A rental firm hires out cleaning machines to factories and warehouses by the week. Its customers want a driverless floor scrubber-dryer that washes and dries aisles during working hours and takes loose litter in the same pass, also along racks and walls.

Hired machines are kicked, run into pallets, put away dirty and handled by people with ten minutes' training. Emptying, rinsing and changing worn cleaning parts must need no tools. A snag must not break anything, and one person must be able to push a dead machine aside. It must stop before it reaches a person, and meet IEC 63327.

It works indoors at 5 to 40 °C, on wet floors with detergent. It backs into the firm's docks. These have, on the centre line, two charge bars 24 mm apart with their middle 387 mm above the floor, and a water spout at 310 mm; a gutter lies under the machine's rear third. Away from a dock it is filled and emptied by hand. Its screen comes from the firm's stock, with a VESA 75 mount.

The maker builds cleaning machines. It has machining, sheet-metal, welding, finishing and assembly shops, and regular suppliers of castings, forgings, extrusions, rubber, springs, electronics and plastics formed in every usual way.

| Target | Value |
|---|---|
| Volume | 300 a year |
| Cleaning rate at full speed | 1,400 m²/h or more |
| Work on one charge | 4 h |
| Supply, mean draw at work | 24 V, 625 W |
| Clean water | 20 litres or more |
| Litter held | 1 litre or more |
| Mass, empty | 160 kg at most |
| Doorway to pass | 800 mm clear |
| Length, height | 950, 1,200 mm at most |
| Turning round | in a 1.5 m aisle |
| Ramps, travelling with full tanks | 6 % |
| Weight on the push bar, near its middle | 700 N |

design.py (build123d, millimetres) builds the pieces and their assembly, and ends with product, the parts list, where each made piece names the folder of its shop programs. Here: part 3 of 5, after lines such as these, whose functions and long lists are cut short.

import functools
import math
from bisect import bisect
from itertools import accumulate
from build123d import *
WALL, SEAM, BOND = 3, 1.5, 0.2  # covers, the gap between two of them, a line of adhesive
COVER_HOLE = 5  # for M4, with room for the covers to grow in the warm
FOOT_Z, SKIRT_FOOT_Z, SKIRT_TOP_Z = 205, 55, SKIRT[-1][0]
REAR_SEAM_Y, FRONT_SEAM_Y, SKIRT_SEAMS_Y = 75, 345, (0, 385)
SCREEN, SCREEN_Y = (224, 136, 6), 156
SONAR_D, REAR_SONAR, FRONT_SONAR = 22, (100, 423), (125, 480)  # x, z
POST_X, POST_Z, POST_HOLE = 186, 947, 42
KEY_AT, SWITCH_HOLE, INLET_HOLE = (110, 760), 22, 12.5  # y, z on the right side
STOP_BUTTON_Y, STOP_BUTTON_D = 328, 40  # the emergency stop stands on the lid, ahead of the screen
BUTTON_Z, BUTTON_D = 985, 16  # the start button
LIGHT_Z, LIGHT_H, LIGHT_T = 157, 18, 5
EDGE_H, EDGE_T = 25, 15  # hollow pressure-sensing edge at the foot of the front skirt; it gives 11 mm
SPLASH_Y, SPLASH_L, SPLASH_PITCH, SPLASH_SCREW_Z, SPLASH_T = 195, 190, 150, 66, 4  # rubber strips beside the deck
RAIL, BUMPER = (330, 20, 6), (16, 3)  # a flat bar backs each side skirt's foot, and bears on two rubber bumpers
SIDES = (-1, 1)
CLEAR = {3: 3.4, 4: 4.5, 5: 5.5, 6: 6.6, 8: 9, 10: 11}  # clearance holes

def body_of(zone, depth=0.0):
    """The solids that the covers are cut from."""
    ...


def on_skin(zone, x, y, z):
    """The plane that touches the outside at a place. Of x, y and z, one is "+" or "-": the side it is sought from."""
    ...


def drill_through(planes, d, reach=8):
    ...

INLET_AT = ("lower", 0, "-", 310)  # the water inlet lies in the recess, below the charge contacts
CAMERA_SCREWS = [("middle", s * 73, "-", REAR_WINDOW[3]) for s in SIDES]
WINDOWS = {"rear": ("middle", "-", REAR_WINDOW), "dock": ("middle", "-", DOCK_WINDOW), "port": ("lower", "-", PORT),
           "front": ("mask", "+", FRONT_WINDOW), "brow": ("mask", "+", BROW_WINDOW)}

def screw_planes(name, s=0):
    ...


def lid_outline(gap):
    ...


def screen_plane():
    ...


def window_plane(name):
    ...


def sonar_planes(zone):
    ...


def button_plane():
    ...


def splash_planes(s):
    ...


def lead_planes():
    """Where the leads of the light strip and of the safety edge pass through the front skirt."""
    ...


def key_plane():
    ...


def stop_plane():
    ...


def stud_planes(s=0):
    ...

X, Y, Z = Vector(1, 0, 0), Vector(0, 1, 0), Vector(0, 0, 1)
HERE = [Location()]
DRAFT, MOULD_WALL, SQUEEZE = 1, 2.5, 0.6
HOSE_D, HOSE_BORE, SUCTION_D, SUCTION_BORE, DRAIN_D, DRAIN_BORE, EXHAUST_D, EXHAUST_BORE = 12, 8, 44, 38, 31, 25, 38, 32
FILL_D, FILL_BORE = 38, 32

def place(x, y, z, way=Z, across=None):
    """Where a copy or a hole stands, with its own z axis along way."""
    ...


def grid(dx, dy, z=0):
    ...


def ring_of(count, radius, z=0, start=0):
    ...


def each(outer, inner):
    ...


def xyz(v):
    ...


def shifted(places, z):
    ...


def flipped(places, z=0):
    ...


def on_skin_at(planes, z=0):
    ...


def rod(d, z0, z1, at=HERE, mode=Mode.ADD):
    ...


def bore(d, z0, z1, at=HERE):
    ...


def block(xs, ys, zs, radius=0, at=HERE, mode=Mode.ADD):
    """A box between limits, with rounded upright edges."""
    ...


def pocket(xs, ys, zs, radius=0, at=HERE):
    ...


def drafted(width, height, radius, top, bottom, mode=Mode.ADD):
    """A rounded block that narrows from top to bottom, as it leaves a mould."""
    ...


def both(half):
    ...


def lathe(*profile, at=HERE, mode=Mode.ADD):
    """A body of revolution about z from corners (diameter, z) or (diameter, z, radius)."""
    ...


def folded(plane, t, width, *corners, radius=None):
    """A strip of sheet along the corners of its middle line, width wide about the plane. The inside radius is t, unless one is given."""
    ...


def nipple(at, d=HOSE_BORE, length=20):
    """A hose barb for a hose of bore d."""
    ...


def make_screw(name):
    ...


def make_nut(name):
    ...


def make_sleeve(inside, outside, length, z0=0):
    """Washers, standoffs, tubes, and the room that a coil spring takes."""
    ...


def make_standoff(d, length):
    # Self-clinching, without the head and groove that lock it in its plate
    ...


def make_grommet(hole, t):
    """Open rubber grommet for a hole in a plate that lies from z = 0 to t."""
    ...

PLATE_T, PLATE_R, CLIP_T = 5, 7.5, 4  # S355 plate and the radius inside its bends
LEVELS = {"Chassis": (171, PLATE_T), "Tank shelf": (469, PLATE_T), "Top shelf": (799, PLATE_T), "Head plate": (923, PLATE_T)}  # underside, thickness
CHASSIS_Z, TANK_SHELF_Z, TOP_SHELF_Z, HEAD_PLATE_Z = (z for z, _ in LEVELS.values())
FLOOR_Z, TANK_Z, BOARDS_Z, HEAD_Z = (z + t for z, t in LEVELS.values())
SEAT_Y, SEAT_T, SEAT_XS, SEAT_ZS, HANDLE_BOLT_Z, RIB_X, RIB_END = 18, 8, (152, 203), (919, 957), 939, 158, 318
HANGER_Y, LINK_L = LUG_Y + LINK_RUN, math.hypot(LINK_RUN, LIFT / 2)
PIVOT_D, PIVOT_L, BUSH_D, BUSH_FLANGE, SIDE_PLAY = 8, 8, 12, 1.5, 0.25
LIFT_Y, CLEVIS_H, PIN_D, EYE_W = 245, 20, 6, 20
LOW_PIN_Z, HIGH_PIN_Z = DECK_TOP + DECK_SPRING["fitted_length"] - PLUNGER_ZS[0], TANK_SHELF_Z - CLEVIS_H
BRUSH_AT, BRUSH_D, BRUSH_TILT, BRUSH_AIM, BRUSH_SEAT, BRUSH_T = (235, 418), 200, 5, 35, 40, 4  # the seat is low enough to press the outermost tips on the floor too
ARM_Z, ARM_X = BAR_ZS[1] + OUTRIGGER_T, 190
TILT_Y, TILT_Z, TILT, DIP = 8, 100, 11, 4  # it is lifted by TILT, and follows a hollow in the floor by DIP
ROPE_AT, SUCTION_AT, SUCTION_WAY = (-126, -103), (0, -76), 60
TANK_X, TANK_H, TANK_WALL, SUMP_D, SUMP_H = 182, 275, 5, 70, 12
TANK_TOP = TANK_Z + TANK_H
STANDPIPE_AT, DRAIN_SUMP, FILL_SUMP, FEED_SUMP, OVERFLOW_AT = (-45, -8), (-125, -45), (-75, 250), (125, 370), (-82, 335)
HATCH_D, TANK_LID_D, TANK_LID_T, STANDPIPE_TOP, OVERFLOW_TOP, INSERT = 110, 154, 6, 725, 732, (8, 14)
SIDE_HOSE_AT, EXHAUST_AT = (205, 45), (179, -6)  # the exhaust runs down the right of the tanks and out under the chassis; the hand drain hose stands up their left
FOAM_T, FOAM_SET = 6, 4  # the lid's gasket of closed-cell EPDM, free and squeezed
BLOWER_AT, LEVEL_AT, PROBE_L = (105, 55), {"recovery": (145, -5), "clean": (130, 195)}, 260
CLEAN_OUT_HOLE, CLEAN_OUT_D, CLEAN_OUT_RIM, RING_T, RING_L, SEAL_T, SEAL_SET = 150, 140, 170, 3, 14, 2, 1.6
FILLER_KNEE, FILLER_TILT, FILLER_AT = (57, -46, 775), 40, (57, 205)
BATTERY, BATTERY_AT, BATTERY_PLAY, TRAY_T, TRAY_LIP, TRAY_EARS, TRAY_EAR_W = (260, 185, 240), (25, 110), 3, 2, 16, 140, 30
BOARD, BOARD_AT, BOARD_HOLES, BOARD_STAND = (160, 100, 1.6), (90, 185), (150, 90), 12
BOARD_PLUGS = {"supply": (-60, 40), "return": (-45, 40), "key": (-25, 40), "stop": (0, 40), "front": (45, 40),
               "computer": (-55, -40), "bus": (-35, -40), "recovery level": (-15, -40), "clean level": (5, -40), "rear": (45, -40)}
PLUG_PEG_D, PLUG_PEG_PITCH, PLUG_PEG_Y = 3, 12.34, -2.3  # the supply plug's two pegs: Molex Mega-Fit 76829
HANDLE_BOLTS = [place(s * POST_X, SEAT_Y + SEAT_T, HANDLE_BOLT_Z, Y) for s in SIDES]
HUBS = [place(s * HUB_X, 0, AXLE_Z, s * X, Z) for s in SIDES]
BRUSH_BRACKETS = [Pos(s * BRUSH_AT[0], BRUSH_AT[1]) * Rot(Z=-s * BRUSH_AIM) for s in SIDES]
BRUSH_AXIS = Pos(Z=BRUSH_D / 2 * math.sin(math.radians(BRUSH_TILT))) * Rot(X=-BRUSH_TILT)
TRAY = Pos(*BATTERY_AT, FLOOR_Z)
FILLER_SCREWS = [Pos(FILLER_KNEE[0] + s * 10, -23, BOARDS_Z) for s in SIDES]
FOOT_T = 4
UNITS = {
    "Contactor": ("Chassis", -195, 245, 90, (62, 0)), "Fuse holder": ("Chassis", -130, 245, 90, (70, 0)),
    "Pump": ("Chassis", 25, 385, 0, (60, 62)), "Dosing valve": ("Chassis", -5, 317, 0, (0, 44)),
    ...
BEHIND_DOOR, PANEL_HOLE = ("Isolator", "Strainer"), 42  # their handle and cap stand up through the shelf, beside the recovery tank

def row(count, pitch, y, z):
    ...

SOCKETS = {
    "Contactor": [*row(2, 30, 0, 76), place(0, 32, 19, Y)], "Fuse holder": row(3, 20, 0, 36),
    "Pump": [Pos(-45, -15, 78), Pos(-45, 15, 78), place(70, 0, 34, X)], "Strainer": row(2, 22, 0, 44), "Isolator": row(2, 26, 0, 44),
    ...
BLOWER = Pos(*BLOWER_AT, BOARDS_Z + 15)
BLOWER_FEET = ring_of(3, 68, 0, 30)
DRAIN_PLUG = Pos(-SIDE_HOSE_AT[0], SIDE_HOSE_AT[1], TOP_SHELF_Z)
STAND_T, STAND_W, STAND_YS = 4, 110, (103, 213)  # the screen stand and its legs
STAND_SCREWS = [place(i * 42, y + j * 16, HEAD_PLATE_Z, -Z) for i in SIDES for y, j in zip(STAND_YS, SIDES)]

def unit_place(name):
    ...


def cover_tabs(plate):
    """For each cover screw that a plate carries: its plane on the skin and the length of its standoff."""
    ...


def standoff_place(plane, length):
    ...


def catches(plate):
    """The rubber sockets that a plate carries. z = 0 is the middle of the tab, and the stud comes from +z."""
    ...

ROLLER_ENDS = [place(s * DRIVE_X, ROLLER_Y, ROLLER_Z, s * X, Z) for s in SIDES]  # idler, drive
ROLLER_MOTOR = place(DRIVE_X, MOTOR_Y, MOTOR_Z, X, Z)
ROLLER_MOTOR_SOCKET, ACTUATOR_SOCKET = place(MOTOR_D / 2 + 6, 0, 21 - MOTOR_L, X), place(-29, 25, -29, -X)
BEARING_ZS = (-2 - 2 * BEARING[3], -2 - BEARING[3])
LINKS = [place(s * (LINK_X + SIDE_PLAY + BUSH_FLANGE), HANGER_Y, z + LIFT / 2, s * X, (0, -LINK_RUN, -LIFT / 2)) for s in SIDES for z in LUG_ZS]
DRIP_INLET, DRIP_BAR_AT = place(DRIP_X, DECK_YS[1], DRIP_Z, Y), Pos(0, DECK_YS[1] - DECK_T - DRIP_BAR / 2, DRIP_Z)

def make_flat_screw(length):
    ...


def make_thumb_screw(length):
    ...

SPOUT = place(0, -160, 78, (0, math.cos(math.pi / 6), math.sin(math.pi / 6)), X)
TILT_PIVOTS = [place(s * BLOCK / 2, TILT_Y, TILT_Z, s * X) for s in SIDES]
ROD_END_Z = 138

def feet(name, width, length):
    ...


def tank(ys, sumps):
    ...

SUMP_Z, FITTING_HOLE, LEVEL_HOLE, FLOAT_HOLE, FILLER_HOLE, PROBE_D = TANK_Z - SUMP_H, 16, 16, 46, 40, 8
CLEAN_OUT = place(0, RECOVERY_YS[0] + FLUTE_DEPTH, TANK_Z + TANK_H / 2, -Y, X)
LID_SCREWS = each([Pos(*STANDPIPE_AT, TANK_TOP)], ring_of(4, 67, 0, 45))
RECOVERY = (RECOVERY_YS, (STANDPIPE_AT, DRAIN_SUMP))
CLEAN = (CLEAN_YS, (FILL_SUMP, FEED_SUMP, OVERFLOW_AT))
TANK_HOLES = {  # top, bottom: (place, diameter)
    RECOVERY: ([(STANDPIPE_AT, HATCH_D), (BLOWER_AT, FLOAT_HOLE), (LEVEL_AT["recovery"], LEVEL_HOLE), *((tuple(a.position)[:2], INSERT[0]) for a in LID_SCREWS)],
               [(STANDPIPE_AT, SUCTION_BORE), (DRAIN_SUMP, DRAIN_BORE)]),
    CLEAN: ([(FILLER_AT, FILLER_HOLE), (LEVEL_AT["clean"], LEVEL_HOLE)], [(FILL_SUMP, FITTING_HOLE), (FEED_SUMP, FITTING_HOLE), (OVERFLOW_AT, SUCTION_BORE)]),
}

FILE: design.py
def pierced_tank(kind):
    with BuildPart() as p:
        add(tank(*kind))
        for holes, z in zip(TANK_HOLES[kind], (TANK_TOP - TANK_WALL, SUMP_Z)):
            for spot, d in holes:
                bore(d, z, z + TANK_WALL, [Pos(spot)])
        if kind == RECOVERY:
            bore(CLEAN_OUT_HOLE, -TANK_WALL, 0, [CLEAN_OUT])
    return p.part


def make_recovery_tank():
    return pierced_tank(RECOVERY)


def make_clean_tank():
    return pierced_tank(CLEAN)


STANDPIPE_ZS, PIPE_WALL = (SUMP_Z - 24, STANDPIPE_TOP), 2
OVERFLOW_FOOT = STANDPIPE_ZS[0] + OVERFLOW_TOP - STANDPIPE_TOP


def make_standpipe():
    """One takes the suction hose below the recovery tank, and spills into the basket. One is the clean tank's overflow and vent."""
    return make_sleeve(SUCTION_BORE - 2 * PIPE_WALL, SUCTION_BORE, STANDPIPE_ZS[1] - STANDPIPE_ZS[0])


BASKET_D, BASKET_ZS, BASKET_SLEEVE, BASKET_T = HATCH_D - 6, (-14, 16), SUCTION_BORE + 0.4, 2


def make_basket():
    """Hangs on the standpipe's end; the water leaves through the slots in its floor."""
    (low, high), t, sleeve = BASKET_ZS, BASKET_T, BASKET_SLEEVE
    with BuildPart() as p:
        lathe((SUCTION_BORE - 2 * PIPE_WALL, t), (sleeve + 2 * t, t, 1.5), (sleeve + 2 + 2 * t, low + t, 1), (BASKET_D - 4 - 2 * t, low + t, 1), (BASKET_D - 2 * t, high), (BASKET_D, high),
              (BASKET_D - 4, low, 3), (sleeve + 2, low, 2), (sleeve, 0), (SUCTION_BORE - 2 * PIPE_WALL, 0))
        pocket((0, 19), both(1.3), (low, low + t), 1.2, ring_of(30, 26))
    return p.part


def tank_lid_disc(inside, t, hole):
    with BuildPart() as p:
        rod(TANK_LID_D, 0, t)
        if inside:
            bore(inside, 0, t)
        bore(hole, 0, t, each([Pos(*STANDPIPE_AT, TANK_TOP).inverse()], LID_SCREWS))
    return p.part


def make_tank_lid():
    return tank_lid_disc(0, TANK_LID_T, CLEAR[5] + 0.5)


def make_tank_gasket():
    return tank_lid_disc(HATCH_D, FOAM_T, CLEAR[6])


def make_tank_insert():
    """Pressed in from inside, so that the screw pulls it onto its flange. Its end is closed against leaks."""
    # Without its knurl
    with BuildPart() as p:
        rod(INSERT[0] + 0.1, -INSERT[1], -0.2)
        rod(13, -TANK_WALL - 1.7, -TANK_WALL - 0.15)
        bore(5, 2 - INSERT[1], 0)
    return p.part


def make_tank_fitting(hole, hose):
    """Spin-welded into the tank's wall; its barb points to +z."""
    with BuildPart() as p:
        rod(hole, -TANK_WALL, 0)
        rod(hole + 14, 0, 5)
        nipple(Pos(Z=5), hose)
        bore(hose * 0.7, -TANK_WALL, 5)
    return p.part


def make_clean_out_ring():
    """Spin-welded into the tank's wall."""
    with BuildPart() as p:
        lathe((CLEAN_OUT_D, RING_T - RING_L), (CLEAN_OUT_HOLE, RING_T - RING_L), (CLEAN_OUT_HOLE, 0), (CLEAN_OUT_RIM, 0), (CLEAN_OUT_RIM, RING_T), (CLEAN_OUT_D, RING_T))
    return p.part


def make_clean_out_cap():
    """It is turned by the bar across its dish, once the tank is drained; z = 0 is under its rim."""
    rim, dish, foot = CLEAN_OUT_RIM - 8, CLEAN_OUT_D - 20, -RING_L
    with BuildPart() as p:
        lathe((0, foot), (CLEAN_OUT_D - 2, foot), (CLEAN_OUT_D, foot + 1), (CLEAN_OUT_D, 0), (rim, 0), (rim, 4, 2), (dish, 4), (dish, foot + 4, 3), (0, foot + 4))
        block(both(dish / 2 + 1), both(4), (foot + 4, 4))
    return p.part


FILLER_NECK = Pos(FILLER_KNEE) * Rot(X=FILLER_TILT)
FILLER_BARB, FILLER_ELBOW = Pos(FILLER_KNEE) * place(0, 70, 0, Y), Pos(*FILLER_AT, TANK_TOP)
NECK_D, NECK_ZS, ELBOW_H = 50, (28, 40), FILLER_KNEE[2] - TANK_TOP - 4  # the cap's thread; the hose falls 4 towards the tank
ELBOW_BARB = place(0, -55, ELBOW_H, -Y)


def elbow(knee, barb, stem):
    """A hollow knee between a hose barb and a stem, which is (place, length)."""
    for d, mode in ((FILL_BORE + 2, Mode.ADD), (FILL_BORE - 5, Mode.SUBTRACT)):
        with Locations(knee):
            Sphere(d / 2 + 0.5, mode=mode)
        rod(d, -(barb.position - knee.position).length, -25, [barb], mode)
        rod(d, 0, stem[1], [stem[0]], mode)
    lathe((FILL_BORE - 5, -25), (FILL_BORE, -25), (FILL_BORE, -5), (FILL_BORE + 0.8, -5), (FILL_BORE - 0.6, 0), (FILL_BORE - 5, 0), at=[barb])


def make_filler():
    """It hangs under the top shelf's rear edge by its pad."""
    (low, high), (x, _, z) = NECK_ZS, FILLER_KNEE
    with BuildPart() as p:
        block((x - 15, x + 15), (-30, -16), (z + 8, TOP_SHELF_Z), 3)
        lathe((FILL_BORE - 5, 18), (FILL_BORE + 2, 18), (NECK_D, low), (NECK_D, high), (NECK_D - 6, high), (NECK_D - 6, low + 1), at=[FILLER_NECK])
        elbow(FILLER_NECK, FILLER_BARB, (FILLER_NECK, 18))
        bore(4, -PLATE_T - 9, 0, FILLER_SCREWS)
    return p.part


def make_filler_cap():
    low, high = NECK_ZS
    with BuildPart() as p:
        lathe((NECK_D, low + 2), (NECK_D + 6, low + 2), (NECK_D + 6, high + 3, 2), (0, high + 3), (0, high), (NECK_D, high))
    return p.part


def make_filler_elbow():
    """Spin-welded into the clean tank's roof."""
    with BuildPart() as p:
        lathe((FILL_BORE - 5, -TANK_WALL), (FILLER_HOLE, -TANK_WALL), (FILLER_HOLE, 0), (FILLER_HOLE + 14, 0), (FILLER_HOLE + 14, 3), (FILL_BORE - 5, 3))
        elbow(Pos(Z=ELBOW_H), ELBOW_BARB, (place(0, 0, ELBOW_H, -Z), ELBOW_H))
    return p.part


FLOAT_THREAD, FLOAT_SEAT, FLOAT_FOOT = 40, -18, -95


def make_float_valve():
    """The seat and the blower's spigot, spin-welded into the roof."""
    with BuildPart() as p:
        lathe((30, FLOAT_SEAT), (FLOAT_THREAD, FLOAT_SEAT - 2), (FLOAT_THREAD, -TANK_WALL - 1), (FLOAT_HOLE, -TANK_WALL - 1), (FLOAT_HOLE, 0), (60, 0), (60, 4), (SUCTION_BORE, 4), (SUCTION_BORE, 26), (30, 26))
    return p.part


def make_float_cage():
    """It unscrews from the seat by hand, and comes out through the clean-out ring to be rinsed.
    Its hollow ball floats with its middle 9 mm over the water, and seats when that stands at 712, 13 mm under the standpipe's mouth."""
    # Ball and cage are one solid, without the mesh that stops foam
    with BuildPart() as p:
        lathe((0, FLOAT_FOOT), (FLOAT_HOLE, FLOAT_FOOT), (FLOAT_HOLE, -TANK_WALL - 1), (FLOAT_THREAD, -TANK_WALL - 1), (FLOAT_THREAD, FLOAT_FOOT + 3), (0, FLOAT_FOOT + 3))
        pocket((0, 12), both(5), (FLOAT_FOOT + 11, FLOAT_SEAT - 4), at=ring_of(6, 14))
        with Locations((0, 0, FLOAT_FOOT + 20.9)):
            Sphere(18)
    return p.part


def make_level_sensor():
    with BuildPart() as p:
        lathe((0, -PROBE_L), (PROBE_D - 2, -PROBE_L), (PROBE_D, 2 - PROBE_L), (PROBE_D, 2), (30, 2), (30, 12, 2), (0, 12))
    return p.part


def make_probe_seal():
    inside, outside = PROBE_D - SQUEEZE, LEVEL_HOLE + SQUEEZE
    with BuildPart() as p:
        lathe((inside, -8), (LEVEL_HOLE - 1, -8), (outside, -6), (outside, 0), (22, 0), (22, 2), (inside, 2))
    return p.part


BLOWER_SOCKETS, SLEEVE = [Rot(Z=turn) * place(0, 50, 71, Y) for turn in (0, 40)], Pos(*BLOWER_AT, TANK_TOP + 9)
MUFFLER, MUFFLER_L, OUTLET_Z = Pos(SIDE_HOSE_AT[0] - BLOWER_AT[0], SIDE_HOSE_AT[1] - BLOWER_AT[1], 26) * Rot(X=180), 115, 26


def make_blower():
    """Two stages, with its own driver. It draws from below; an elbow and a lined muffler lead down to the exhaust hose."""
    start = Vector(0, -30, OUTLET_Z)
    outlet, reach = [place(*start, MUFFLER.position - start)], (MUFFLER.position - start).length
    with BuildPart() as p:
        lathe((0, -30), (SUCTION_BORE, -30), (SUCTION_BORE, 0), (122, 0), (122, 52, 6), (84, 52), (84, 92, 4), (0, 92))
        block((-14, 8), both(9), (0, FOOT_T), 6, BLOWER_FEET)
        bore(CLEAR[5], 0, FOOT_T, BLOWER_FEET)
        rod(EXHAUST_BORE, 0, reach, outlet)
        lathe((0, -19), (36, -19, 8), (36, 24), (42, 30), (42, MUFFLER_L - 25), (EXHAUST_BORE, MUFFLER_L - 25), (EXHAUST_BORE, MUFFLER_L), (0, MUFFLER_L), at=[MUFFLER])
        plugs(BLOWER_SOCKETS)
        bore(104, 8, 44)
        bore(26, 0, reach, outlet)
        bore(28, -14, MUFFLER_L, [MUFFLER])
        bore(30, -30, 8)
    return p.part


def make_hose_clip():
    with BuildPart() as p:
        rod(SUCTION_D + 1.2, 0, 9)
        block(both(8), (SUCTION_D / 2 - 1, SUCTION_D / 2 + 9), (0, 9))
        rod(7, 8, 16, [place(0, SUCTION_D / 2 + 4.5, 4.5, X)])
        bore(SUCTION_D - 0.4, 0, 9)
    return p.part


def plugs(places, d=12):
    """Keyed round plugs that end at the places."""
    rod(d, -10, 0, places)


def barbs(places):
    for at in places:
        nipple(at * Pos(Z=-20))


def make_pump():
    with BuildPart() as p:
        feet("Pump", 74, 76)
        block(both(22), both(18), (0, 20))
        rod(48, -20, 62, [place(0, 0, 32, X)])
        block((-62, -20), both(24), (8, 58), 6)
        barbs(SOCKETS["Pump"][:2])
        plugs(SOCKETS["Pump"][2:])
    return p.part


def make_strainer():
    """Its screen comes out with the cap, over the shelf."""
    # Body, cap and screen are one solid
    with BuildPart() as p:
        feet("Strainer", 72, 24)
        lathe((0, -70), (PANEL_HOLE - 2, -70, 3), (PANEL_HOLE - 2, -52), (36, -52), (36, 0), (46, 0), (46, 24, 3), (0, 24))
        barbs(SOCKETS["Strainer"])
    return p.part


def make_valve(name):
    with BuildPart() as p:
        feet(name, 24, 56)
        block(both(38), both(12), (0, 28), 8)
        block(both(16), both(15), (28, 66), 3)
        barbs(SOCKETS[name][:2])
        plugs(SOCKETS[name][2:])
    return p.part


def make_drain_valve():
    """It empties through the chassis into the dock's gutter. The branch above its ball takes the hand drain hose."""
    branch = SOCKETS["Drain valve"][2]
    with BuildPart() as p:
        feet("Drain valve", 88, 24)
        rod(40, 0, 70)
        block(both(22), (-68, -16), (20, 64), 5)
        nipple(Pos(Z=70), DRAIN_BORE, 25)
        rod(DRAIN_BORE + 2, -70, -25, [branch])
        nipple(branch * Pos(Z=-25), DRAIN_BORE, 25)
        plugs(SOCKETS["Drain valve"][1:2])
        rod(DRAIN_BORE, -30, 0)
        bore(DRAIN_BORE * 0.7, -30, 70)
        bore(DRAIN_BORE * 0.7, -70, -25, [branch])
    return p.part


DRAIN_PLUG_L = 40


def make_drain_plug():
    """The hand drain hose is parked on it, above the water. With the door off it is pulled free and lowered to a bucket or gully."""
    with BuildPart() as p:
        lathe((0, 0), (DRAIN_BORE + 1, 0), (DRAIN_BORE + 1, 5 - DRAIN_PLUG_L), (DRAIN_BORE - 2, -DRAIN_PLUG_L), (0, -DRAIN_PLUG_L))
        bore(5, -12, 0)
    return p.part


# ================================================================ electrics

BATTERY_REAR = -BATTERY[1] / 2
TERMINALS = [place(x, BATTERY_REAR - 14, BATTERY[2] - 40, s * X) for x, s in zip((-128, 110), SIDES)]  # plus, minus
BATTERY_BUS = place(-128, BATTERY_REAR - 8, BATTERY[2] - 85, -X)
CHARGE_SOCKETS = [place(x, BATTERY_REAR - 8, BATTERY[2] - 40, -Y) for x in (25, 45)]


def make_battery():
    """No metal is bare: its leads end in keyed touch-proof plugs, and its own switch and fuse lie behind them. Plugs, switch and grip are all on its rear."""
    with BuildPart() as p:
        block(both(BATTERY[0] / 2), both(BATTERY[1] / 2), (0, BATTERY[2]), 8)
        chamfer([e for f in p.faces().filter_by(Plane.XY) for e in f.edges()], 3)
        for d, angled in ((20, TERMINALS), (10, [BATTERY_BUS])):
            rod(d, -30, 0, angled)
            rod(d + 4, -d / 2 - 2, BATTERY_REAR - angled[0].position.Y, [place(*(at * Pos(Z=-24)).position, Y) for at in angled])
        plugs(CHARGE_SOCKETS, 14)
        rod(20, 0, 4, [place(90, BATTERY_REAR, BATTERY[2] - 85, -Y)])
        pocket(both(55), both(15), (-22, 0), 10, [place(0, BATTERY_REAR, BATTERY[2] - 85, -Y, X)])
    return p.part


def make_isolator():
    """It breaks the battery's plus lead, and takes a padlock."""
    # Its handle is drawn as one with its case
    with BuildPart() as p:
        feet("Isolator", 72, 24)
        block(both(24), both(23), (0, 36), 5)
        rod(24, -24, 0)
        block(both(19), both(5), (-44, -24), 4)
        bore(7, *both(5), [place(11, 0, -34, Y)])
        plugs(SOCKETS["Isolator"], 16)
    return p.part


def cased(name, width, length, high):
    """A unit in a case between its feet."""
    dx, dy = UNITS[name][4]
    feet(name, dx + 12, max(dy + 12, min(length, 30)))
    block(both(width / 2), both(length / 2), (0, high), 3)
    plugs(SOCKETS[name])


def make_contactor():
    with BuildPart() as p:
        feet("Contactor", 74, 30)
        rod(48, 0, 68)
        plugs(SOCKETS["Contactor"])
    return p.part


def make_fuse_holder(name):
    with BuildPart() as p:
        cased(name, 58, 26, 28)
    return p.part


def make_sensor_box(name):
    with BuildPart() as p:
        cased(name, UNITS[name][4][0] - 10, 40, 30)
    return p.part


def make_lidar():
    """It hangs head down on its bracket. Its scan plane, 203 over the floor, lies in the slot between skirt and front shell, which leaves it 200 degrees."""
    head = [Pos(Y=36)]
    with BuildPart() as p:
        feet("Lidar", 96, 20)
        block(both(26), (-6, 0), (0, 104))
        block(both(33), (0, 69), (40, 104), 6)
        lathe((0, 14), (52, 14, 3), (60, 40), (0, 40), at=head)
        plugs(SOCKETS["Lidar"])
    return p.part


def finned(name, width, length, high):
    away = -math.copysign(20, SOCKETS[name][0].position.Y)
    with BuildPart() as p:
        cased(name, width, length, high)
        pocket(both(2.5), (away - length / 2, away + length / 2), (high - 8, high), at=row(round(width / 10) - 2, 10, 0, 0))
    return p.part


def make_computer():
    return finned("Computer", 150, 110, 56)


def make_servo_drive():
    return finned("Servo drive", 150, 97, 38)


def make_roller_driver():
    return finned("Roller driver", 90, 66, 34)


def make_safety_relay():
    with BuildPart() as p:
        cased("Safety relay", 90, 45, 56)
    return p.part


def make_speaker():
    with BuildPart() as p:
        cased("Speaker", 64, 64, 30)
        lathe((0, 24), (16, 24), (54, 30), (0, 30), mode=Mode.SUBTRACT)
    return p.part


def make_power_board():
    with BuildPart() as p:
        block(both(BOARD[0] / 2), both(BOARD[1] / 2), (0, BOARD[2]), 3)
        bore(3.2, 0, BOARD[2], grid(*BOARD_HOLES))
        bore(PLUG_PEG_D, 0, BOARD[2], each([Pos(BOARD_PLUGS["supply"])], row(2, PLUG_PEG_PITCH, PLUG_PEG_Y, 0)))
    return p.part


# ================================================================ fittings of the skin

PANE_T, PANE_Z, POD_LAP, CUP_WALL = 2, -3.5, 9, 2
POD_R, SCREEN_TRAY_R = CUP_WALL / 2, MOULD_WALL / 2  # the mouldings' inside corners
CAMERA_W, CAMERA_DEEP = {"rear": 90, "brow": 90, "front": 50, "dock": 50}, {90: 18, 50: 9}
# The pods' floors are wedges: how far each tips its camera down from the skin's normal, and the height and depth of the camera's seat.
# The front camera looks level, the rear and dock cameras 14 degrees down.
CAMERA_SEATS = {"rear": (35, 12, -24), "brow": (0, 0, -25.5), "front": (20, 1.5, -17), "dock": (25, 1.8, -17)}
CAMERA_SCREW_XS = (-18, 18)
PORT_FLOOR, CONTACT, CONTACT_AT = -9, (78, 10, 5), ((0, -12), (0, 12))
LIMITER_D, LIMITER_FLANGE, INLET_D = 6.4, 1, 12
CONTACT_HOLES = [Pos(X=s * 18) for s in SIDES]
SCREEN_T, VESA, SONAR_BODY = 14, 75, 18
SCREEN_LAP, SCREEN_FLANGE_Z, SCREEN_BACK_R = 12, -6, 1  # the tray's flange and its flat back; the rear edge of the screen's case


def at_window(name, *places):
    return each([Location(window_plane(name))], places or HERE)


def camera_seat(name):
    tilt, up, depth = CAMERA_SEATS[name]
    return Pos(0, up, depth) * Rot(X=tilt)


def camera_holes(name):
    return [camera_seat(name) * place(x, 0, -MOULD_WALL, -Z) for x in CAMERA_SCREW_XS]


def down_to(floor, width, height, radius, top, corner):
    """A drafted block that ends on a floor, and is rounded there."""
    with BuildPart() as p:
        drafted(width, height, radius, top, -50)
        split(bisect_by=Plane(floor))
        fillet(p.faces().filter_by(Plane(floor)).sort_by(Axis.Z)[0].edges(), corner)
    return p.part


def lining(plane, zone):
    """The room behind a cover and its adhesive, as seen from one of its openings."""
    return Location(plane).inverse() * body_of(zone, WALL + BOND)


def flange(room, xs, ys, radius):
    """Follows the cover's inside, to which it is bonded."""
    block(xs, ys, (-25, 12), radius)
    add(room, mode=Mode.INTERSECT)
    add(Pos(Z=-MOULD_WALL) * room, mode=Mode.SUBTRACT)


def round_under_flange(p, radius):
    """Blends a cup's wall into the back of its flange."""
    backs = [f for f in p.faces() if f.inner_wires() and f.normal_at().Z < 0]
    fillet(backs[0].inner_wires()[0].edges(), radius)


def cup(name, rim_z, floor, wider=0, below=POD_LAP):
    """A cup that fills a window, on a flange."""
    zone, _, (width, height, radius, _) = WINDOWS[name]
    flange(lining(window_plane(name), zone), both(width / 2 + POD_LAP + wider), (-height / 2 - below, height / 2 + POD_LAP), radius + min(below, POD_LAP - 1))
    pocket(both(width / 2), both(height / 2), (rim_z, 12), radius)
    if rim_z > PANE_Z:  # a rim that stands in the window has its draft the other way
        drafted(width - 0.4, height - 0.4, radius - 0.2, -5, rim_z)
    for inset, z, corner, mode in ((0.3, -MOULD_WALL, CUP_WALL + 0.6, Mode.ADD), (0.3 + CUP_WALL, 0, 0.6, Mode.SUBTRACT)):
        add(down_to(floor * Pos(Z=z), width - 2 * inset, height - 2 * inset, radius - inset, rim_z, corner), mode=mode)


def blank_pod(name):
    with BuildPart() as p:
        cup(name, PANE_Z, camera_seat(name), **(REAR_LAPS if name == "rear" else {}))
        round_under_flange(p, POD_R)
        if CAMERA_SEATS[name][0]:  # the wedge's edge has a land for the sprue
            split(bisect_by=Plane.XY.offset(p.part.bounding_box().min.Z + 1))
    return p.part


def pod(name):
    """Holds a camera behind its pane."""
    with BuildPart() as p:
        add(blank_pod(name))
        bore(CLEAR[3], -MOULD_WALL, 0, camera_holes(name))
        bore(POD_WAY, -MOULD_WALL, 0, [camera_seat(name)])
    return p.part


POD_WAY = 8  # for the camera's plug
REAR_LAPS = {"wider": 12, "below": 1}  # the band passes close under the rear pod


def rear_pod_holes():
    return [at_window("rear")[0].inverse() * Location(on_skin(*spot).offset(-WALL - BOND)) for spot in CAMERA_SCREWS]


def make_rear_pod():
    with BuildPart() as p:
        add(pod("rear"))
        drill_through(rear_pod_holes(), CLEAR[4], 4)
    return p.part


def make_dock_pod():
    return pod("dock")


def make_front_pod():
    return pod("front")


def make_brow_pod():
    return pod("brow")


def pane(name):
    width, height, radius, _ = WINDOWS[name][2]
    with BuildPart() as p:
        block(both(width / 2 - 0.3), both(height / 2 - 0.3), (0, PANE_T), radius - 0.3)
    return p.part


def make_rear_pane():
    return pane("rear")


def make_dock_pane():
    return pane("dock")


def make_front_pane():
    return pane("front")


def make_brow_pane():
    return pane("brow")


def make_camera(width):
    with BuildPart() as p:
        block(both(width / 2), both(6.5), (0, CAMERA_DEEP[width]), 6)
        rod(9, 0, CAMERA_DEEP[width] + 1, [Pos(X=s * (width / 2 - 12)) for s in SIDES])
        bore(3, 0, 7, [Pos(X=x) for x in CAMERA_SCREW_XS])
    return p.part


CONTACT_SCREWS = [Pos(spot) * hole * place(0, 0, PORT_FLOOR - MOULD_WALL, -Z) for spot in CONTACT_AT for hole in CONTACT_HOLES]


def make_port():
    """The dock's two charge contacts meet the robot here."""
    with BuildPart() as p:
        cup("port", -0.5, Pos(Z=PORT_FLOOR))
        bore(LIMITER_D + 0.2, -MOULD_WALL, 0, CONTACT_SCREWS)
    return p.part


def make_contact():
    with BuildPart() as p:
        block(both(CONTACT[0] / 2), both(CONTACT[1] / 2), (0, CONTACT[2]))
        bore(4, 0, CONTACT[2], CONTACT_HOLES)
    return p.part


def make_limiter():
    """The screw clamps the cable's lug to the contact through this sleeve, and not through plastic."""
    with BuildPart() as p:
        lathe((CLEAR[4], -MOULD_WALL), (LIMITER_D, -MOULD_WALL), (LIMITER_D, 0), (10, 0), (10, LIMITER_FLANGE), (CLEAR[4], LIMITER_FLANGE))
    return p.part


def make_fill_coupling():
    """It takes the dock's spout, or a hose."""
    with BuildPart() as p:
        lathe((5.6, -10), (INLET_D, -10), (INLET_D, 0), (16, 0), (16, 5), (12, 5), (5.6, 1))
        nipple(place(0, 0, -10, -Z))
    return p.part


def make_sonar():
    with BuildPart() as p:
        lathe((0, -24), (SONAR_BODY - 2, -24), (SONAR_BODY, -22), (SONAR_BODY, 1.2), (15, 1.2), (14, 0.4), (0, 0.4))
    return p.part


def make_sonar_sleeve():
    """Squeezed between the sensor and its hole."""
    inside, outside = SONAR_BODY - SQUEEZE, SONAR_D + SQUEEZE
    with BuildPart() as p:
        lathe((inside, -12), (SONAR_D - 1, -12), (outside, -10), (outside, 0), (SONAR_D + 2, 0), (SONAR_D, 1.2), (inside, 1.2))
    return p.part


SONAR_CAP = ((SONAR_D, 0), (46, 0), (46, 1), (38, 4), (SONAR_D, 4))


def make_sonar_cap():
    with BuildPart() as p:
        lathe(*SONAR_CAP)
    return p.part


def panel_switch(d):
    lathe((0, -36), (d - 2, -36), (d - 2, -16), (d, -16), (d, 0), (d + 6, 0), (d + 6, 2), (d + 3, 4), (0, 4))


def make_key_switch():
    """Its key comes out in both positions."""
    with BuildPart() as p:
        panel_switch(SWITCH_HOLE)
        rod(16, 4, 5)
        pocket(both(4), both(1), (-14, 5))
    return p.part


def make_key():
    """With its ring."""
    with BuildPart() as p:
        block(both(4), both(1), (-14, 8))
        rod(20, -1, 1, [place(0, 0, 16, Y)])
        with Locations(place(0, -14, 21, X)):
            Torus(14, 1)
    return p.part


def make_stop_button():
    with BuildPart() as p:
        panel_switch(SWITCH_HOLE)
        lathe((0, 4), (18, 4), (18, 7), (STOP_BUTTON_D, 7), (STOP_BUTTON_D, 13, 5), (0, 13))
    return p.part


def make_start_button():
    with BuildPart() as p:
        panel_switch(BUTTON_D)
    return p.part


def make_screen():
    """Its face is at z = 0; VESA 75 behind."""
    width, height, radius = SCREEN
    with BuildPart() as p:
        block(both(width / 2 - 0.5), both(height / 2 - 0.5), (-SCREEN_T, 0), radius - 0.5)
        fillet(p.faces().sort_by(Axis.Z)[0].edges(), SCREEN_BACK_R)
        pocket(both(width / 2 - 10.8), both(height / 2 - 9.8), (-1, 0), 2)
        bore(4, -SCREEN_T, 8 - SCREEN_T, grid(VESA, VESA))
    return p.part


def make_screen_glass():
    with BuildPart() as p:
        block(both(SCREEN[0] / 2 - 12), both(SCREEN[1] / 2 - 11), (-1, 0), 1)
    return p.part


def make_screen_seal():
    """It is squeezed between the screen's edge and its tray."""
    width, height, radius = SCREEN
    with BuildPart() as p:
        block(both(width / 2 + 0.1), both(height / 2 + 0.1), (-9, -5), radius + 0.1)
        pocket(both(width / 2 - 0.7), both(height / 2 - 0.7), (-9, -5), radius - 0.7)
    return p.part


def lid_band(inside, outside, top, bottom):
    """A ring round the lid's edge, between two depths under the skin."""
    with BuildPart() as p:
        extrude(lid_outline(outside), 100)
        extrude(lid_outline(inside), 100, mode=Mode.SUBTRACT)
        add(body_of("hood", top), mode=Mode.INTERSECT)
        add(body_of("hood", bottom), mode=Mode.SUBTRACT)
    return p.part


def make_lid_seal():
    """Its foot sticks under the lid's rim. Hood and mask squeeze its bead in the seam by a third."""
    with BuildPart() as p:
        add(lid_band(-7, SEAM + 0.7, WALL + 0.05, WALL + 2))
        add(lid_band(0.02, SEAM + 0.7, 0.6, WALL + 2))
    return p.part


def screen_screws():
    return [Location(screen_plane()) * a * Rot(X=180) for a in grid(VESA, VESA, -SCREEN_T - MOULD_WALL - STAND_T)]


def make_screen_tray():
    """Bonded under the lid, which it holds down on its posts; the screen lies in it."""
    width, height, radius = SCREEN
    with BuildPart() as p:
        block(both(width / 2 + SCREEN_LAP), both(height / 2 + SCREEN_LAP), (SCREEN_FLANGE_Z, 0), radius + SCREEN_LAP)
        add(down_to(Pos(Z=-SCREEN_T - MOULD_WALL), width + 2 * MOULD_WALL, height + 2 * MOULD_WALL, radius + MOULD_WALL, 0, SCREEN_TRAY_R + MOULD_WALL))
        round_under_flange(p, SCREEN_TRAY_R)
        add(lining(screen_plane(), "hood"), mode=Mode.INTERSECT)
        add(down_to(Pos(Z=-SCREEN_T), width, height, radius, 0, SCREEN_TRAY_R), mode=Mode.SUBTRACT)
        pocket(both(25), both(25), (-SCREEN_T - MOULD_WALL, 0), 8)
        bore(CLEAR[4], -SCREEN_T - MOULD_WALL, 0, grid(VESA, VESA))
    return p.part


def make_screen_stand():
    seat = screen_plane().offset(-SCREEN_T - MOULD_WALL - STAND_T / 2)
    (rear, front), foot = STAND_YS, HEAD_Z + STAND_T / 2
    top = [(y, seat.origin.Z - (y - seat.origin.Y) * seat.z_dir.Y / seat.z_dir.Z) for y in STAND_YS]
    with BuildPart() as p:
        folded(Plane.YZ, STAND_T, STAND_W, (rear - 25, foot), (rear, foot), *top, (front, foot), (front + 25, foot))
        bore(CLEAR[4], -STAND_T, 0, screen_screws())
        bore(40, *both(STAND_T), [Location(seat)])
        bore(4, -PLATE_T - STAND_T, 0, STAND_SCREWS)
    return p.part


# The handle's halves are drawn flat, in the plane of their bow
BOW_TILT, BOW_D, BOW_ARCS, BOW_TIP, BOW_SEAM, DOWEL = 13.5, 21, ((560, 13), (150, 62)), 36, 0.8, (12, 60)  # radius and angle of each arc
DOWEL_SEAT = DOWEL[0] + 0.1  # the dowel is bonded in with retaining compound
BOW = Pos(0, -112, 970) * Rot(X=-BOW_TILT)
HANDLE_POST, HANDLE_THREAD = ((18, 44), (26, 84), (32, 140)), 25  # diameter, y


def handle_casting(s):
    with BuildPart() as p:
        point, way = X * s * BOW_SEAM / 2, X * s
        for radius, angle in BOW_ARCS:
            with BuildSketch(Plane(point, x_dir=Z, z_dir=way)):
                Circle(BOW_D / 2)
            axis = Axis(point + Z.cross(way) * s * radius, Z * s)
            revolve(axis=axis, revolution_arc=angle)
            point, way = axis.position + (point - axis.position).rotate(Axis.Z, s * angle), way.rotate(Axis.Z, s * angle)
        lathe((0, 0), (BOW_D, 0), (BOW_D - 7, BOW_TIP, 6), (0, BOW_TIP), at=[place(*point, way, Z)])
        lathe((0, HANDLE_POST[0][1]), *HANDLE_POST, (0, HANDLE_POST[-1][1] + 2), at=[place(s * POST_X, 0, 0, Y, Z)])
    return p.part


def handle_half(s):
    """The post's end is milled, and bears on its seat all round the bolt."""
    bolt = [BOW.inverse() * HANDLE_BOLTS[s > 0]]
    with BuildPart() as p:
        add(handle_casting(s))
        bore(50, -SEAT_T, SEAT_T, bolt)
        bore(10, -SEAT_T - HANDLE_THREAD, 0, bolt)
        bore(DOWEL_SEAT, 0, DOWEL[1] / 2 + 2, [place(0, 0, 0, s * X)])
    return p.part


def make_left_handle():
    return handle_half(-1)


def make_right_handle():
    return handle_half(1)


def make_dowel():
    d, length = DOWEL
    with BuildPart() as p:
        lathe((0, 0), (0.8 * d, 0), (d, 0.1 * d), (d, length - 0.1 * d), (0.8 * d, length), (0, length))
    return p.part


def round_the_front(z0, z1, thickness):
    with BuildPart() as p:
        block(both(400), (SKIRT_SEAMS_Y[1] + 4, 600), (z0, z1))
        add(body_of("front skirt", -thickness), mode=Mode.INTERSECT)
        add(body_of("front skirt", -BOND), mode=Mode.SUBTRACT)
    return p.part


def make_light_strip():
    return round_the_front(LIGHT_Z - LIGHT_H / 2, LIGHT_Z + LIGHT_H / 2, LIGHT_T)


def make_safety_edge():
    return round_the_front(SKIRT_FOOT_Z, SKIRT_FOOT_Z + EDGE_H, EDGE_T)


SPLASH_HOLES = [Pos(X=k * SPLASH_PITCH / 2) for k in SIDES]


def splash_place(s):
    a, b = (plane.offset(-WALL) for plane in splash_planes(s))
    along, normal = (b.origin - a.origin).normalized() * s, a.z_dir + b.z_dir
    return place(*((a.origin + b.origin) / 2), normal - along * normal.dot(along), along) * Pos(Z=-SPLASH_T)


def make_splash_strip():
    with BuildPart() as p:
        block(both(SPLASH_L / 2), (4 - SPLASH_SCREW_Z, 10), (0, SPLASH_T), 6)
        bore(COVER_HOLE, 0, SPLASH_T, SPLASH_HOLES)
    return p.part


def make_skirt_rail():
    """It clamps the splash strip, and takes a kick on the skirt to the chassis."""
    length, high, t = RAIL
    with BuildPart() as p:
        block(both(length / 2), both(high / 2), (-t, 0))
        bore(4, -t, 0, SPLASH_HOLES)
    return p.part


# ================================================================ hoses and cables

def socket(name, k=0):
    return unit_place(name) * SOCKETS[name][k]


def board_plug(name):
    return Pos(*BOARD_AT, TOP_SHELF_Z + BOARD_STAND + BOARD[2]) * Pos(BOARD_PLUGS[name])


def behind(plane, depth):
    return Location(plane) * place(0, 0, -depth, -Z)


def lead(d, finish, start, end, *corners, body="frame", loose=1):
    """From one socket to another by way of corners, each rounded to three diameters. The first loose points move with body."""
    points = [start.position, *map(Vector, corners), end.position]
    through = [(start.position, Plane(start).z_dir)]
    for a, b, c in zip(points, points[1:], points[2:]):
        come, go = (b - a).normalized(), (c - b).normalized()
        reach = 3.1 * d * math.tan(math.radians(come.get_angle(go)) / 2)
        through += [spot for spot in ((b - come * reach, come), (b + go * reach, go)) if min((spot[0] - p).length for p in (through[-1][0], end.position)) > d]
    through.append((end.position, -Plane(end).z_dir))
    return {"d": d, "finish": finish, "through": [[body if k < loose else "frame", xyz(p), xyz(way)] for k, (p, way) in enumerate(through)]}


def hose(d, start, *spots):
    """A wide hose that runs down from start, through spots (x, y, z)."""
    return {"d": d, "finish": "black rubber", "through": [["frame", xyz(spot), [0, 0, -1]] for spot in (start.position, *spots)]}

def harness():
    red, black, grey, water = "#b3261e plastic", "black rubber", "#7d8187 plastic", "#a9c4d6 plastic"
    battery = TRAY * Pos(Z=TRAY_T)
    plus, minus = (battery * at for at in TERMINALS)
    hubs = flipped(HUBS, -20)
    brushes = [at * BRUSH_AXIS * Pos(Z=BRUSH_SEAT + 76) * Rot(Z=s * BRUSH_AIM) * place(-s * 19.5, 0, 0, -s * X) for at, s in zip(BRUSH_BRACKETS, SIDES)]
    sonars = [behind(plane, depth) for zone, depth in (("lower", 23.8), ("front", 19.9)) for plane in sonar_planes(zone)]
    cameras = {name: flipped(at_window(name, camera_seat(name)))[0] for name in CAMERA_W}
    light, edge = (behind(plane, -BOND) for plane in lead_planes())
    key, stop, start = (behind(plane, 36) for plane in (key_plane(), stop_plane(), button_plane()))
    levels = [place(x + 15, y, TANK_TOP + 6, X) for x, y in LEVEL_AT.values()]
    contacts = shifted(at_window("port", *CONTACT_SCREWS[1::2]), LIMITER_FLANGE + 4)
    fill, feed, drain = (place(*spot, SUMP_Z - 25, -Z) for spot in (FILL_SUMP, FEED_SUMP, DRAIN_SUMP))
    inlet = behind(on_skin(*INLET_AT), 30)
    blower_supply, blower_bus = (BLOWER * at for at in BLOWER_SOCKETS)
    servo, block_way, driver, relay, front, rear = (functools.partial(socket, name) for name in (
        "Servo drive", "Branch fuse", "Roller driver", "Safety relay", "Front sensor box", "Rear sensor box"))
    rope = [["squeegee rod", [*ROPE_AT, ROD_END_Z], [0, 0, -1]], ["squeegee", [*ROPE_AT, ARM_Z], [0, 0, -1]]]
    suction = [["squeegee", xyz((SPOUT * Pos(Z=24)).position), xyz(Plane(SPOUT).z_dir)], ["frame", [*SUCTION_AT, FLOOR_Z + 22], [0, 0, 1]], ["frame", [*STANDPIPE_AT, STANDPIPE_ZS[0]], [0, 0, 1]]]
    return [
        {"d": 2, "finish": "steel", "through": rope},
        # air: squeegee, recovery tank, blower, and out under the chassis
        {"d": SUCTION_D, "finish": black, "through": suction},
        hose(EXHAUST_D, BLOWER * MUFFLER * Pos(Z=MUFFLER_L), (*SIDE_HOSE_AT, TANK_SHELF_Z - 5), (*EXHAUST_AT, FLOOR_Z + 30), (*EXHAUST_AT, CHASSIS_Z - 10)),
        # dirty water: the valve, its spout over the dock's gutter, and the hand drain hose
        hose(DRAIN_D, drain, socket("Drain valve").position),
        hose(DRAIN_D, socket("Drain valve", 3), (*UNITS["Drain valve"][1:3], 90)),
        lead(DRAIN_D, black, socket("Drain valve", 2), flipped([DRAIN_PLUG], -DRAIN_PLUG_L)[0], (-205, 45, 309)),
        # clean water: filler, dock, fill valve, tank and its overflow, strainer, pump, dosing valve, drip bar
        lead(FILL_D, water, FILLER_BARB, FILLER_ELBOW * ELBOW_BARB),
        lead(HOSE_D, water, inlet, socket("Fill valve", 0), (0, -76, 310), (-150, -80, 310), (-218, -70, 310)),
        lead(HOSE_D, water, socket("Fill valve", 1), fill, (-218, 10, 340), (-250, 65, 340), (-245, 250, 340), (-75, 250, 340)),
        hose(SUCTION_D, Pos(*OVERFLOW_AT, OVERFLOW_FOOT), (*OVERFLOW_AT, CHASSIS_Z - 2)),
        lead(HOSE_D, water, feed, socket("Strainer", 1), (125, 360, 385), (220, 330, 370), (250, 100, 330), (245, -30, 295)),
        lead(HOSE_D, water, socket("Strainer", 0), socket("Pump", 0), (206, -25, 330), (235, 55, 330), (220, 345, 330), (110, 360, 325), (-20, 370, 325)),
        lead(HOSE_D, water, socket("Pump", 1), socket("Dosing valve", 1), (-20, 400, 295), (25, 317, 295)),
        lead(HOSE_D, water, DRIP_INLET * Pos(Z=25), socket("Dosing valve", 0), (-150, 362, 94), (-150, 362, 300), (-110, 275, 300), (-35, 317, 300), body="deck"),
        # power
        lead(8, red, plus, socket("Isolator", 0), (-214, -7, 378)),
        lead(8, red, socket("Isolator", 1), socket("Fuse holder", 0), (-215, -35, 355), (-245, 50, 355), (-260, 155, 355), (-130, 225, 320)),
        lead(8, red, socket("Fuse holder", 1), socket("Contactor", 1), (-130, 245, 280), (-195, 260, 280)),
        lead(8, red, socket("Contactor", 0), servo(0), (-195, 230, 365), (-205, 200, 405), (-205, 200, 485), (-205, 250, 490), (-190, 250, 875), (-145, 250, 875)),
        lead(8, black, minus, servo(1), (165, 5, 380), (170, 185, 390), (212, 200, 385), (210, 204, 790), (210, 245, 820), (172, 277, 898), (-128, 237, 912)),
        lead(6, red, contacts[1], battery * CHARGE_SOCKETS[0], (20, -80, 400), (50, -40, 378)),
        lead(6, black, contacts[0], battery * CHARGE_SOCKETS[1], (20, -90, 375), (70, -60, 378)),
        lead(5, red, socket("Fuse holder", 2), board_plug("supply"), (-130, 265, 255), (-170, 275, 265), (-225, 210, 375), (-225, 210, 505), (-205, 210, 535), (-185, 225, 825), (30, 225, 830)),
        lead(5, black, servo(2), board_plug("return"), (-116, 250, 875), (-80, 225, 875), (45, 225, 875)),
        lead(5, black, key, board_plug("key"), (185, 110, 755), (185, 110, 875), (65, 120, 875), (65, 225, 875)),
        lead(6, red, servo(9), block_way(0), (-15, 250, 872), (26, 284, 872)),
        lead(6, black, servo(8), block_way(1), (-29, 250, 882), (26, 298, 882)),
        lead(9, black, block_way(2), driver(0), (16, 321, 904), (37, 259, 915)),
        lead(7, black, block_way(3), blower_supply, (39, 325, 905), (85, 217, 915), (110, 150, 890)),
        # motors
        lead(8, black, hubs[0], servo(3), (-168, 0, 82), (-160, 0, 135), (-180, -55, 135), (-180, -30, 335), (-175, 155, 400), (-215, 190, 485), (-220, 275, 485), (-215, 327, 880), (-114, 315, 870), (-100, 250, 880)),
        lead(8, black, hubs[1], servo(4), (168, 0, 82), (160, 0, 135), (180, -55, 135), (180, -50, 195), (226, -35, 300), (240, 60, 390), (232, 185, 430), (226, 202, 482), (220, 285, 485), (215, 325, 895), (-85, 340, 920), (-85, 250, 880)),
        lead(10, black, ROLLER_MOTOR * ROLLER_MOTOR_SOCKET, driver(3), (105, 245, 295), (205, 188, 355), (205, 185, 530), (198, 205, 775), (70, 380, 765), (105, 390, 890), (60, 335, 887), body="deck"),
        # stop circuits
        lead(5, grey, stop, relay(4), (5, 296, 955), (105, 335, 950), (115, 375, 935), (125, 380, 895), (150, 325, 895)),
        lead(6, grey, board_plug("stop"), relay(6), (90, 225, 895), (130, 275, 895)),
        lead(4, grey, socket("Contactor", 2), relay(0), (-250, 245, 195), (-230, 205, 200), (-225, 205, 875), (115, 225, 900), (150, 270, 890)),
        lead(5, grey, socket("Lidar", 1), relay(1), (15, 475, 350), (160, 420, 400), (160, 228, 405), (222, 185, 420), (220, 185, 740), (230, 150, 785), (218, 160, 873), (150, 285, 895)),
        lead(4, grey, relay(2), socket("Lidar", 2), (150, 300, 885), (210, 185, 890), (225, 175, 800), (230, 190, 740), (260, 240, 420), (165, 245, 410), (130, 400, 405), (5, 455, 330)),
        lead(4, grey, rear(7), relay(3), (-170, 165, 300), (-225, 180, 390), (-205, 180, 530), (-205, 160, 810), (-180, 185, 905), (120, 235, 905), (160, 275, 905), (150, 310, 900)),
        lead(4, grey, relay(7), servo(6), (130, 295, 918), (-65, 285, 915), (-60, 250, 885)),
        lead(4, grey, servo(10), relay(8), (-20, 270, 899), (130, 310, 900)),
        lead(4, grey, start, relay(5), (0, 350, 955), (0, 335, 945), (125, 335, 940), (135, 375, 940), (140, 375, 900), (150, 340, 890)),
        # the front trunk and its branches
        lead(10, black, front(9), board_plug("front"), (40, 390, 390), (150, 215, 390), (215, 210, 400), (215, 210, 520), (195, 225, 845), (135, 225, 845)),
        lead(5, black, brushes[0], front(0), (-166, 412, 124), (-166, 412, 380), (-40, 410, 380)),
        lead(5, black, brushes[1], front(4), (166, 412, 124), (166, 412, 380), (40, 410, 380)),
        lead(5, black, socket("Pump", 2), front(8), (112, 385, 210), (112, 405, 240), (80, 405, 350), (20, 390, 370)),
        lead(4, black, socket("Dosing valve", 2), front(7), (-5, 317, 370), (0, 390, 370)),
        lead(5, black, Pos(0, LIFT_Y, HIGH_PIN_Z) * ACTUATOR_SOCKET, front(6), (-48, 270, 420), (-45, 310, 385), (-20, 390, 385), body="deck actuator"),
        lead(3, black, light, front(5), (-120, 535, 155), (-160, 420, 155), (-150, 395, 430), (-45, 395, 375)),
        lead(3, grey, edge, front(1), (-120, 500, 67), (-160, 440, 100), (-172, 420, 150), (-172, 420, 370), (-20, 410, 370)),
        lead(4, grey, sonars[2], front(2), (-120, 465, 472), (-110, 455, 400), (0, 410, 400)),
        lead(4, grey, sonars[3], front(3), (120, 465, 472), (110, 455, 400), (20, 410, 400)),
        # the rear trunk and its branches
        lead(8, black, rear(3), board_plug("rear"), (-144, 165, 245), (-195, 180, 390), (-205, 197, 545), (-195, 170, 805), (-165, 205, 889), (93, 192, 893), (135, 135, 875)),
        lead(4, black, socket("Fill valve", 2), rear(4), (-220, -20, 275), (-240, 40, 275), (-235, 125, 265), (-170, 105, 255)),
        lead(4, black, socket("Drain valve", 1), rear(0), (-135, 25, 280), (-150, 105, 280)),
        lead(5, black, socket("Squeegee actuator"), rear(1), (-160, -105, 335), (-160, -20, 335), (-150, 125, 320)),
        lead(4, grey, sonars[0], rear(5), (-100, -105, 425), (-160, -70, 420), (-160, 60, 410), (-170, 125, 340)),
        lead(4, grey, sonars[1], rear(2), (100, -110, 425), (-90, -95, 430), (-150, -70, 430), (-150, 60, 425), (-150, 145, 360)),
        # data, each with its supply
        lead(6, grey, board_plug("computer"), socket("Computer", 8), (35, 145, 890), (-30, 105, 890)),
        lead(4, grey, board_plug("bus"), servo(5), (55, 145, 865), (50, 236, 865), (-73, 236, 865)),
        lead(4, grey, servo(7), relay(9), (-45, 250, 895), (130, 320, 895)),
        lead(4, grey, relay(10), driver(2), (130, 335, 885), (55, 315, 885)),
        lead(4, grey, battery * BATTERY_BUS, socket("Computer", 2), (-125, 10, 335), (-115, 175, 390), (-220, 195, 435), (-225, 190, 525), (-225, 150, 795), (-195, 135, 900), (-115, 100, 905)),
        lead(4, grey, driver(1), blower_bus, (55, 295, 880), (45, 125, 890)),
        lead(3, grey, levels[0], board_plug("recovery level"), (185, -5, 755), (185, -5, 875), (145, 125, 880), (84, 145, 855)),
        lead(3, grey, levels[1], board_plug("clean level"), (185, 195, 755), (185, 175, 755), (185, 170, 850), (95, 165, 855), (95, 145, 855)),
        lead(5, grey, socket("Lidar"), socket("Computer", 0), (-20, 475, 346), (-130, 421, 455), (-155, 225, 400), (-220, 185, 395), (-220, 185, 490), (-205, 145, 880), (-155, 140, 885), (-148, 105, 885)),
        # the door's camera has a slack loop, and is unplugged when the door is set aside
        lead(3, grey, cameras["dock"], socket("Computer", 1), (0, -110, 660), (-100, -112, 660), (-100, -112, 550), (-130, -108, 550), (-130, -105, 760), (-130, 115, 755), (-195, 135, 775), (-195, 135, 890), (-135, 105, 886), body="door", loose=4),
        lead(4, grey, cameras["rear"], socket("Computer", 5), (0, -35, 895), (-15, 100, 895), (-75, 105, 895)),
        lead(4, grey, cameras["front"], socket("Computer", 3), (0, 385, 906), (-27, 210, 899), (-105, 105, 884)),
        lead(4, grey, cameras["brow"], socket("Computer", 4), (0, 395, 870), (-80, 295, 905), (-90, 105, 890)),
        lead(5, grey, behind(screen_plane(), SCREEN_T), socket("Computer", 6), (0, 160, 995), (-5, 155, 915), (-60, 105, 885)),
        lead(3, black, socket("Speaker"), socket("Computer", 7), (-98, 160, 945), (-15, 155, 940), (-15, 155, 895), (-45, 105, 880)),
    ]


# ================================================================ the product

STEEL, STAINLESS, TURNED_STAINLESS = "mild steel S235", "stainless steel 304", "stainless steel 303"
PLATE_STEEL, SPRING_WIRE = "structural steel S355", "stainless spring steel 301"
WHITE, BLUE_GREY, FRAME_BLACK, BLACK, BRIGHT = "#dde0e2 paint", "#74839c paint", "#26282b paint", "#1c1d20 plastic", "stainless steel"
SMOKED = "#17171a clear"  # black to the eye, clear to infrared
PIECES, PLACED = {}, {}


def copies(name, entry, piece, places):
    """Lists a piece under its name, and gives its copies."""
    PIECES[name], PLACED[name] = entry, list(places)
    return [at * piece for at in places]


def made(name, material, finish, piece, places=HERE, **more):
    return copies(name, {"folder": name.lower().replace(" ", "_"), "material": material, "finish": finish, **more}, piece, places)


def bought(name, sold_as, material, finish, grams, piece, places=HERE, **more):
    return copies(name, {"bought": sold_as, "material": material, "finish": finish, "grams": grams, **more}, piece, places)


def standard(name, size, piece, places, **more):
    return copies(name, {"bought": size, **more}, piece, places)


def screws(name, size, places, finish=BRIGHT):
    return standard(name, size, make_screw(size), places, material=STAINLESS, finish=finish)


def nuts(name, size, places):
    return standard(name, size, make_nut(size), places, material=STAINLESS)


def unit(name, sold_as, finish, grams, piece, material="PA6-GF30"):
    return bought(name, sold_as, material, finish, grams, piece, [unit_place(name)])


def threads(d, places, z0, z1, male=False, pitch=None):
    pitch = pitch or {3: 0.5, 4: 0.7, 5: 0.8, 6: 1, 8: 1.25}[d]
    return [{"male": male, "d": d, "pitch": pitch, "from": xyz((a * Pos(Z=z0)).position), "to": xyz((a * Pos(Z=z1)).position)} for a in places]


def flat_screws(name, length, places):
    return bought(name, f"flat knurled screw DIN 653 M4x{length}", STAINLESS, BRIGHT, 5 + length // 6, make_flat_screw(length), places, threads=threads(4, HERE, 0, -length, True))


def thumb_screws(name, length, places):
    return bought(name, f"knurled screw DIN 464 M5x{length}", STAINLESS, BRIGHT, 17 + length // 6, make_thumb_screw(length), places, threads=threads(5, HERE, 0, -length, True))


def standoffs(plate, length):
    places = [standoff_place(*tab) for tab in cover_tabs(plate) if tab[1] == length]
    return standard(f"{plate} standoff 4x{length}", f"STANDOFF M4x{length}", make_standoff(4, length), places)


def grommets(name, hole, places):
    return bought(f"{name} grommet", f"open grommet for a {hole} mm hole in {PLATE_T} mm plate", "rubber EPDM", "black rubber", round(hole / 8), make_grommet(hole, PLATE_T), places)


def cover_screws(name, thicker=0.02):
    """thicker: what the formed sheet has over the nominal wall."""
    return screws(f"{name} screw", "ISO7380 M4x10", on_skin_at(screw_planes(name), thicker))


def ring_nuts(name, d, places, depth):
    return bought(name, f"ring nut M{d}x1", "brass C360", "nickel", 4, make_sleeve(d, d + 6, 4), flipped(places, -depth), threads=threads(d, HERE, 0, 4, pitch=1))


def every(*names):
    """All copies of the pieces named; a name that has its number already stands for itself."""
    return [c for name in names for c in ([f"{name}-{k + 1}" for k in range(len(PLACED[name]))] if name in PLACED else [name])]


def place_of(copy):
    name, number = copy.rsplit("-", 1)
    return PLACED[name][int(number) - 1]


def joined(how, pieces, *to):
    """Joins each copy to its share of the others."""
    these, others = every(pieces), every(*to)
    count = max(len(these), len(others))
    return [[these[k * len(these) // count], others[k * len(others) // count], how] for k in range(count)]


def first(*names):
    return {"put": every(*names)}


def put(way, travel, *names):
    """One step."""
    return {"put": every(*names), "from": xyz(Vector(way).normalized()), "travel": travel}


def fit(*names, travel=40, way=1):
    """Steps for pieces that go in along their own axes."""
    steps = []
    for name in names:
        by_way = {}
        for copy in every(name):
            by_way.setdefault(tuple(xyz(Plane(place_of(copy)).z_dir * way)), []).append(copy)
        steps += [put(v, travel, *group) for v, group in by_way.items()]
    return steps


def group(name, steps, way, travel):
    return [{"group": name, "steps": steps}, put(way, travel, "@" + name)]


def hinge(name, on, moves, at, axis, **more):
    return {"name": name, "type": "hinge", "on": on, "moves": moves, "at": xyz(at), "axis": xyz(axis), **more}


def slide(*args, **more):
    return {**hinge(*args, **more), "type": "slide"}


HUB_MOTOR = "hub servo motor 24 V 200 W, 165 mm polyurethane tyre, encoder, and spring-applied brake with a latching hand release"
SWIVEL_CASTOR = "swivel castor, 100 mm polyurethane wheel, 128 high"
BRUSH_GEARMOTOR = "planetary gear motor 24 V 25 W 30:1, sealed"
ROLLER_GEARMOTOR = "brushless planetary gear motor 24 V 400 W 3:1, Hall sensors"
DECK_ACTUATOR = "linear actuator 24 V 500 N, self-locking, limit switches and potentiometer"
SQUEEGEE_ACTUATOR = "linear actuator 24 V 200 N, flange mount, self-locking, limit switches"
STEM_CASTOR = "rigid stem castor M8, 32 mm polyurethane wheel"
TOUCHSCREEN = "touchscreen 9 inch 12 V 8 W, sealed front, with edge gasket"
KEY_SWITCH = "key switch 22 mm 24 V 10 A, with key"
SIDE_NAMES = ("left", "right")
ROPE_TRAVEL = round((TILT_Y - ROPE_AT[1]) * math.sin(math.radians(TILT)) + (TILT_Z - ARM_Z - PLATE_T) * (1 - math.cos(math.radians(TILT))), 1)

# Knobs, thumb screws and wing screws run dry. Other screws without a lock nut go in with medium threadlocker where the joint is all metal,
# and have a nylon patch where they pass through plastic or rubber, since the liquid cracks ABS and acrylic. Neither is drawn
if __name__ == "__main__":
    brush_axes = flipped(each(BRUSH_BRACKETS, [BRUSH_AXIS]), BRUSH_SEAT)
    bearings = each(ROLLER_ENDS, [Pos(Z=z) for z in BEARING_ZS])
    pivot_bushes = [*each(LINKS, [Pos(X=x) for x in (0, LINK_L)]), *shifted(TILT_PIVOTS, SIDE_PLAY + BUSH_FLANGE)]
    sockets = [at for plate in LEVELS for at in catches(plate)]
    skirt_ways = [sum((plane.z_dir for plane in stud_planes(s)), Vector()).normalized() for s in SIDES]
    splash_places = [splash_place(s) for s in SIDES]
    inlet = on_skin_at([on_skin(*INLET_AT)], 0.02)
    probes = [Pos(*spot, TANK_TOP) for spot in LEVEL_AT.values()]
    sonars = on_skin_at(sonar_planes("lower"), 0.2) + on_skin_at(sonar_planes("front"), 4.05)
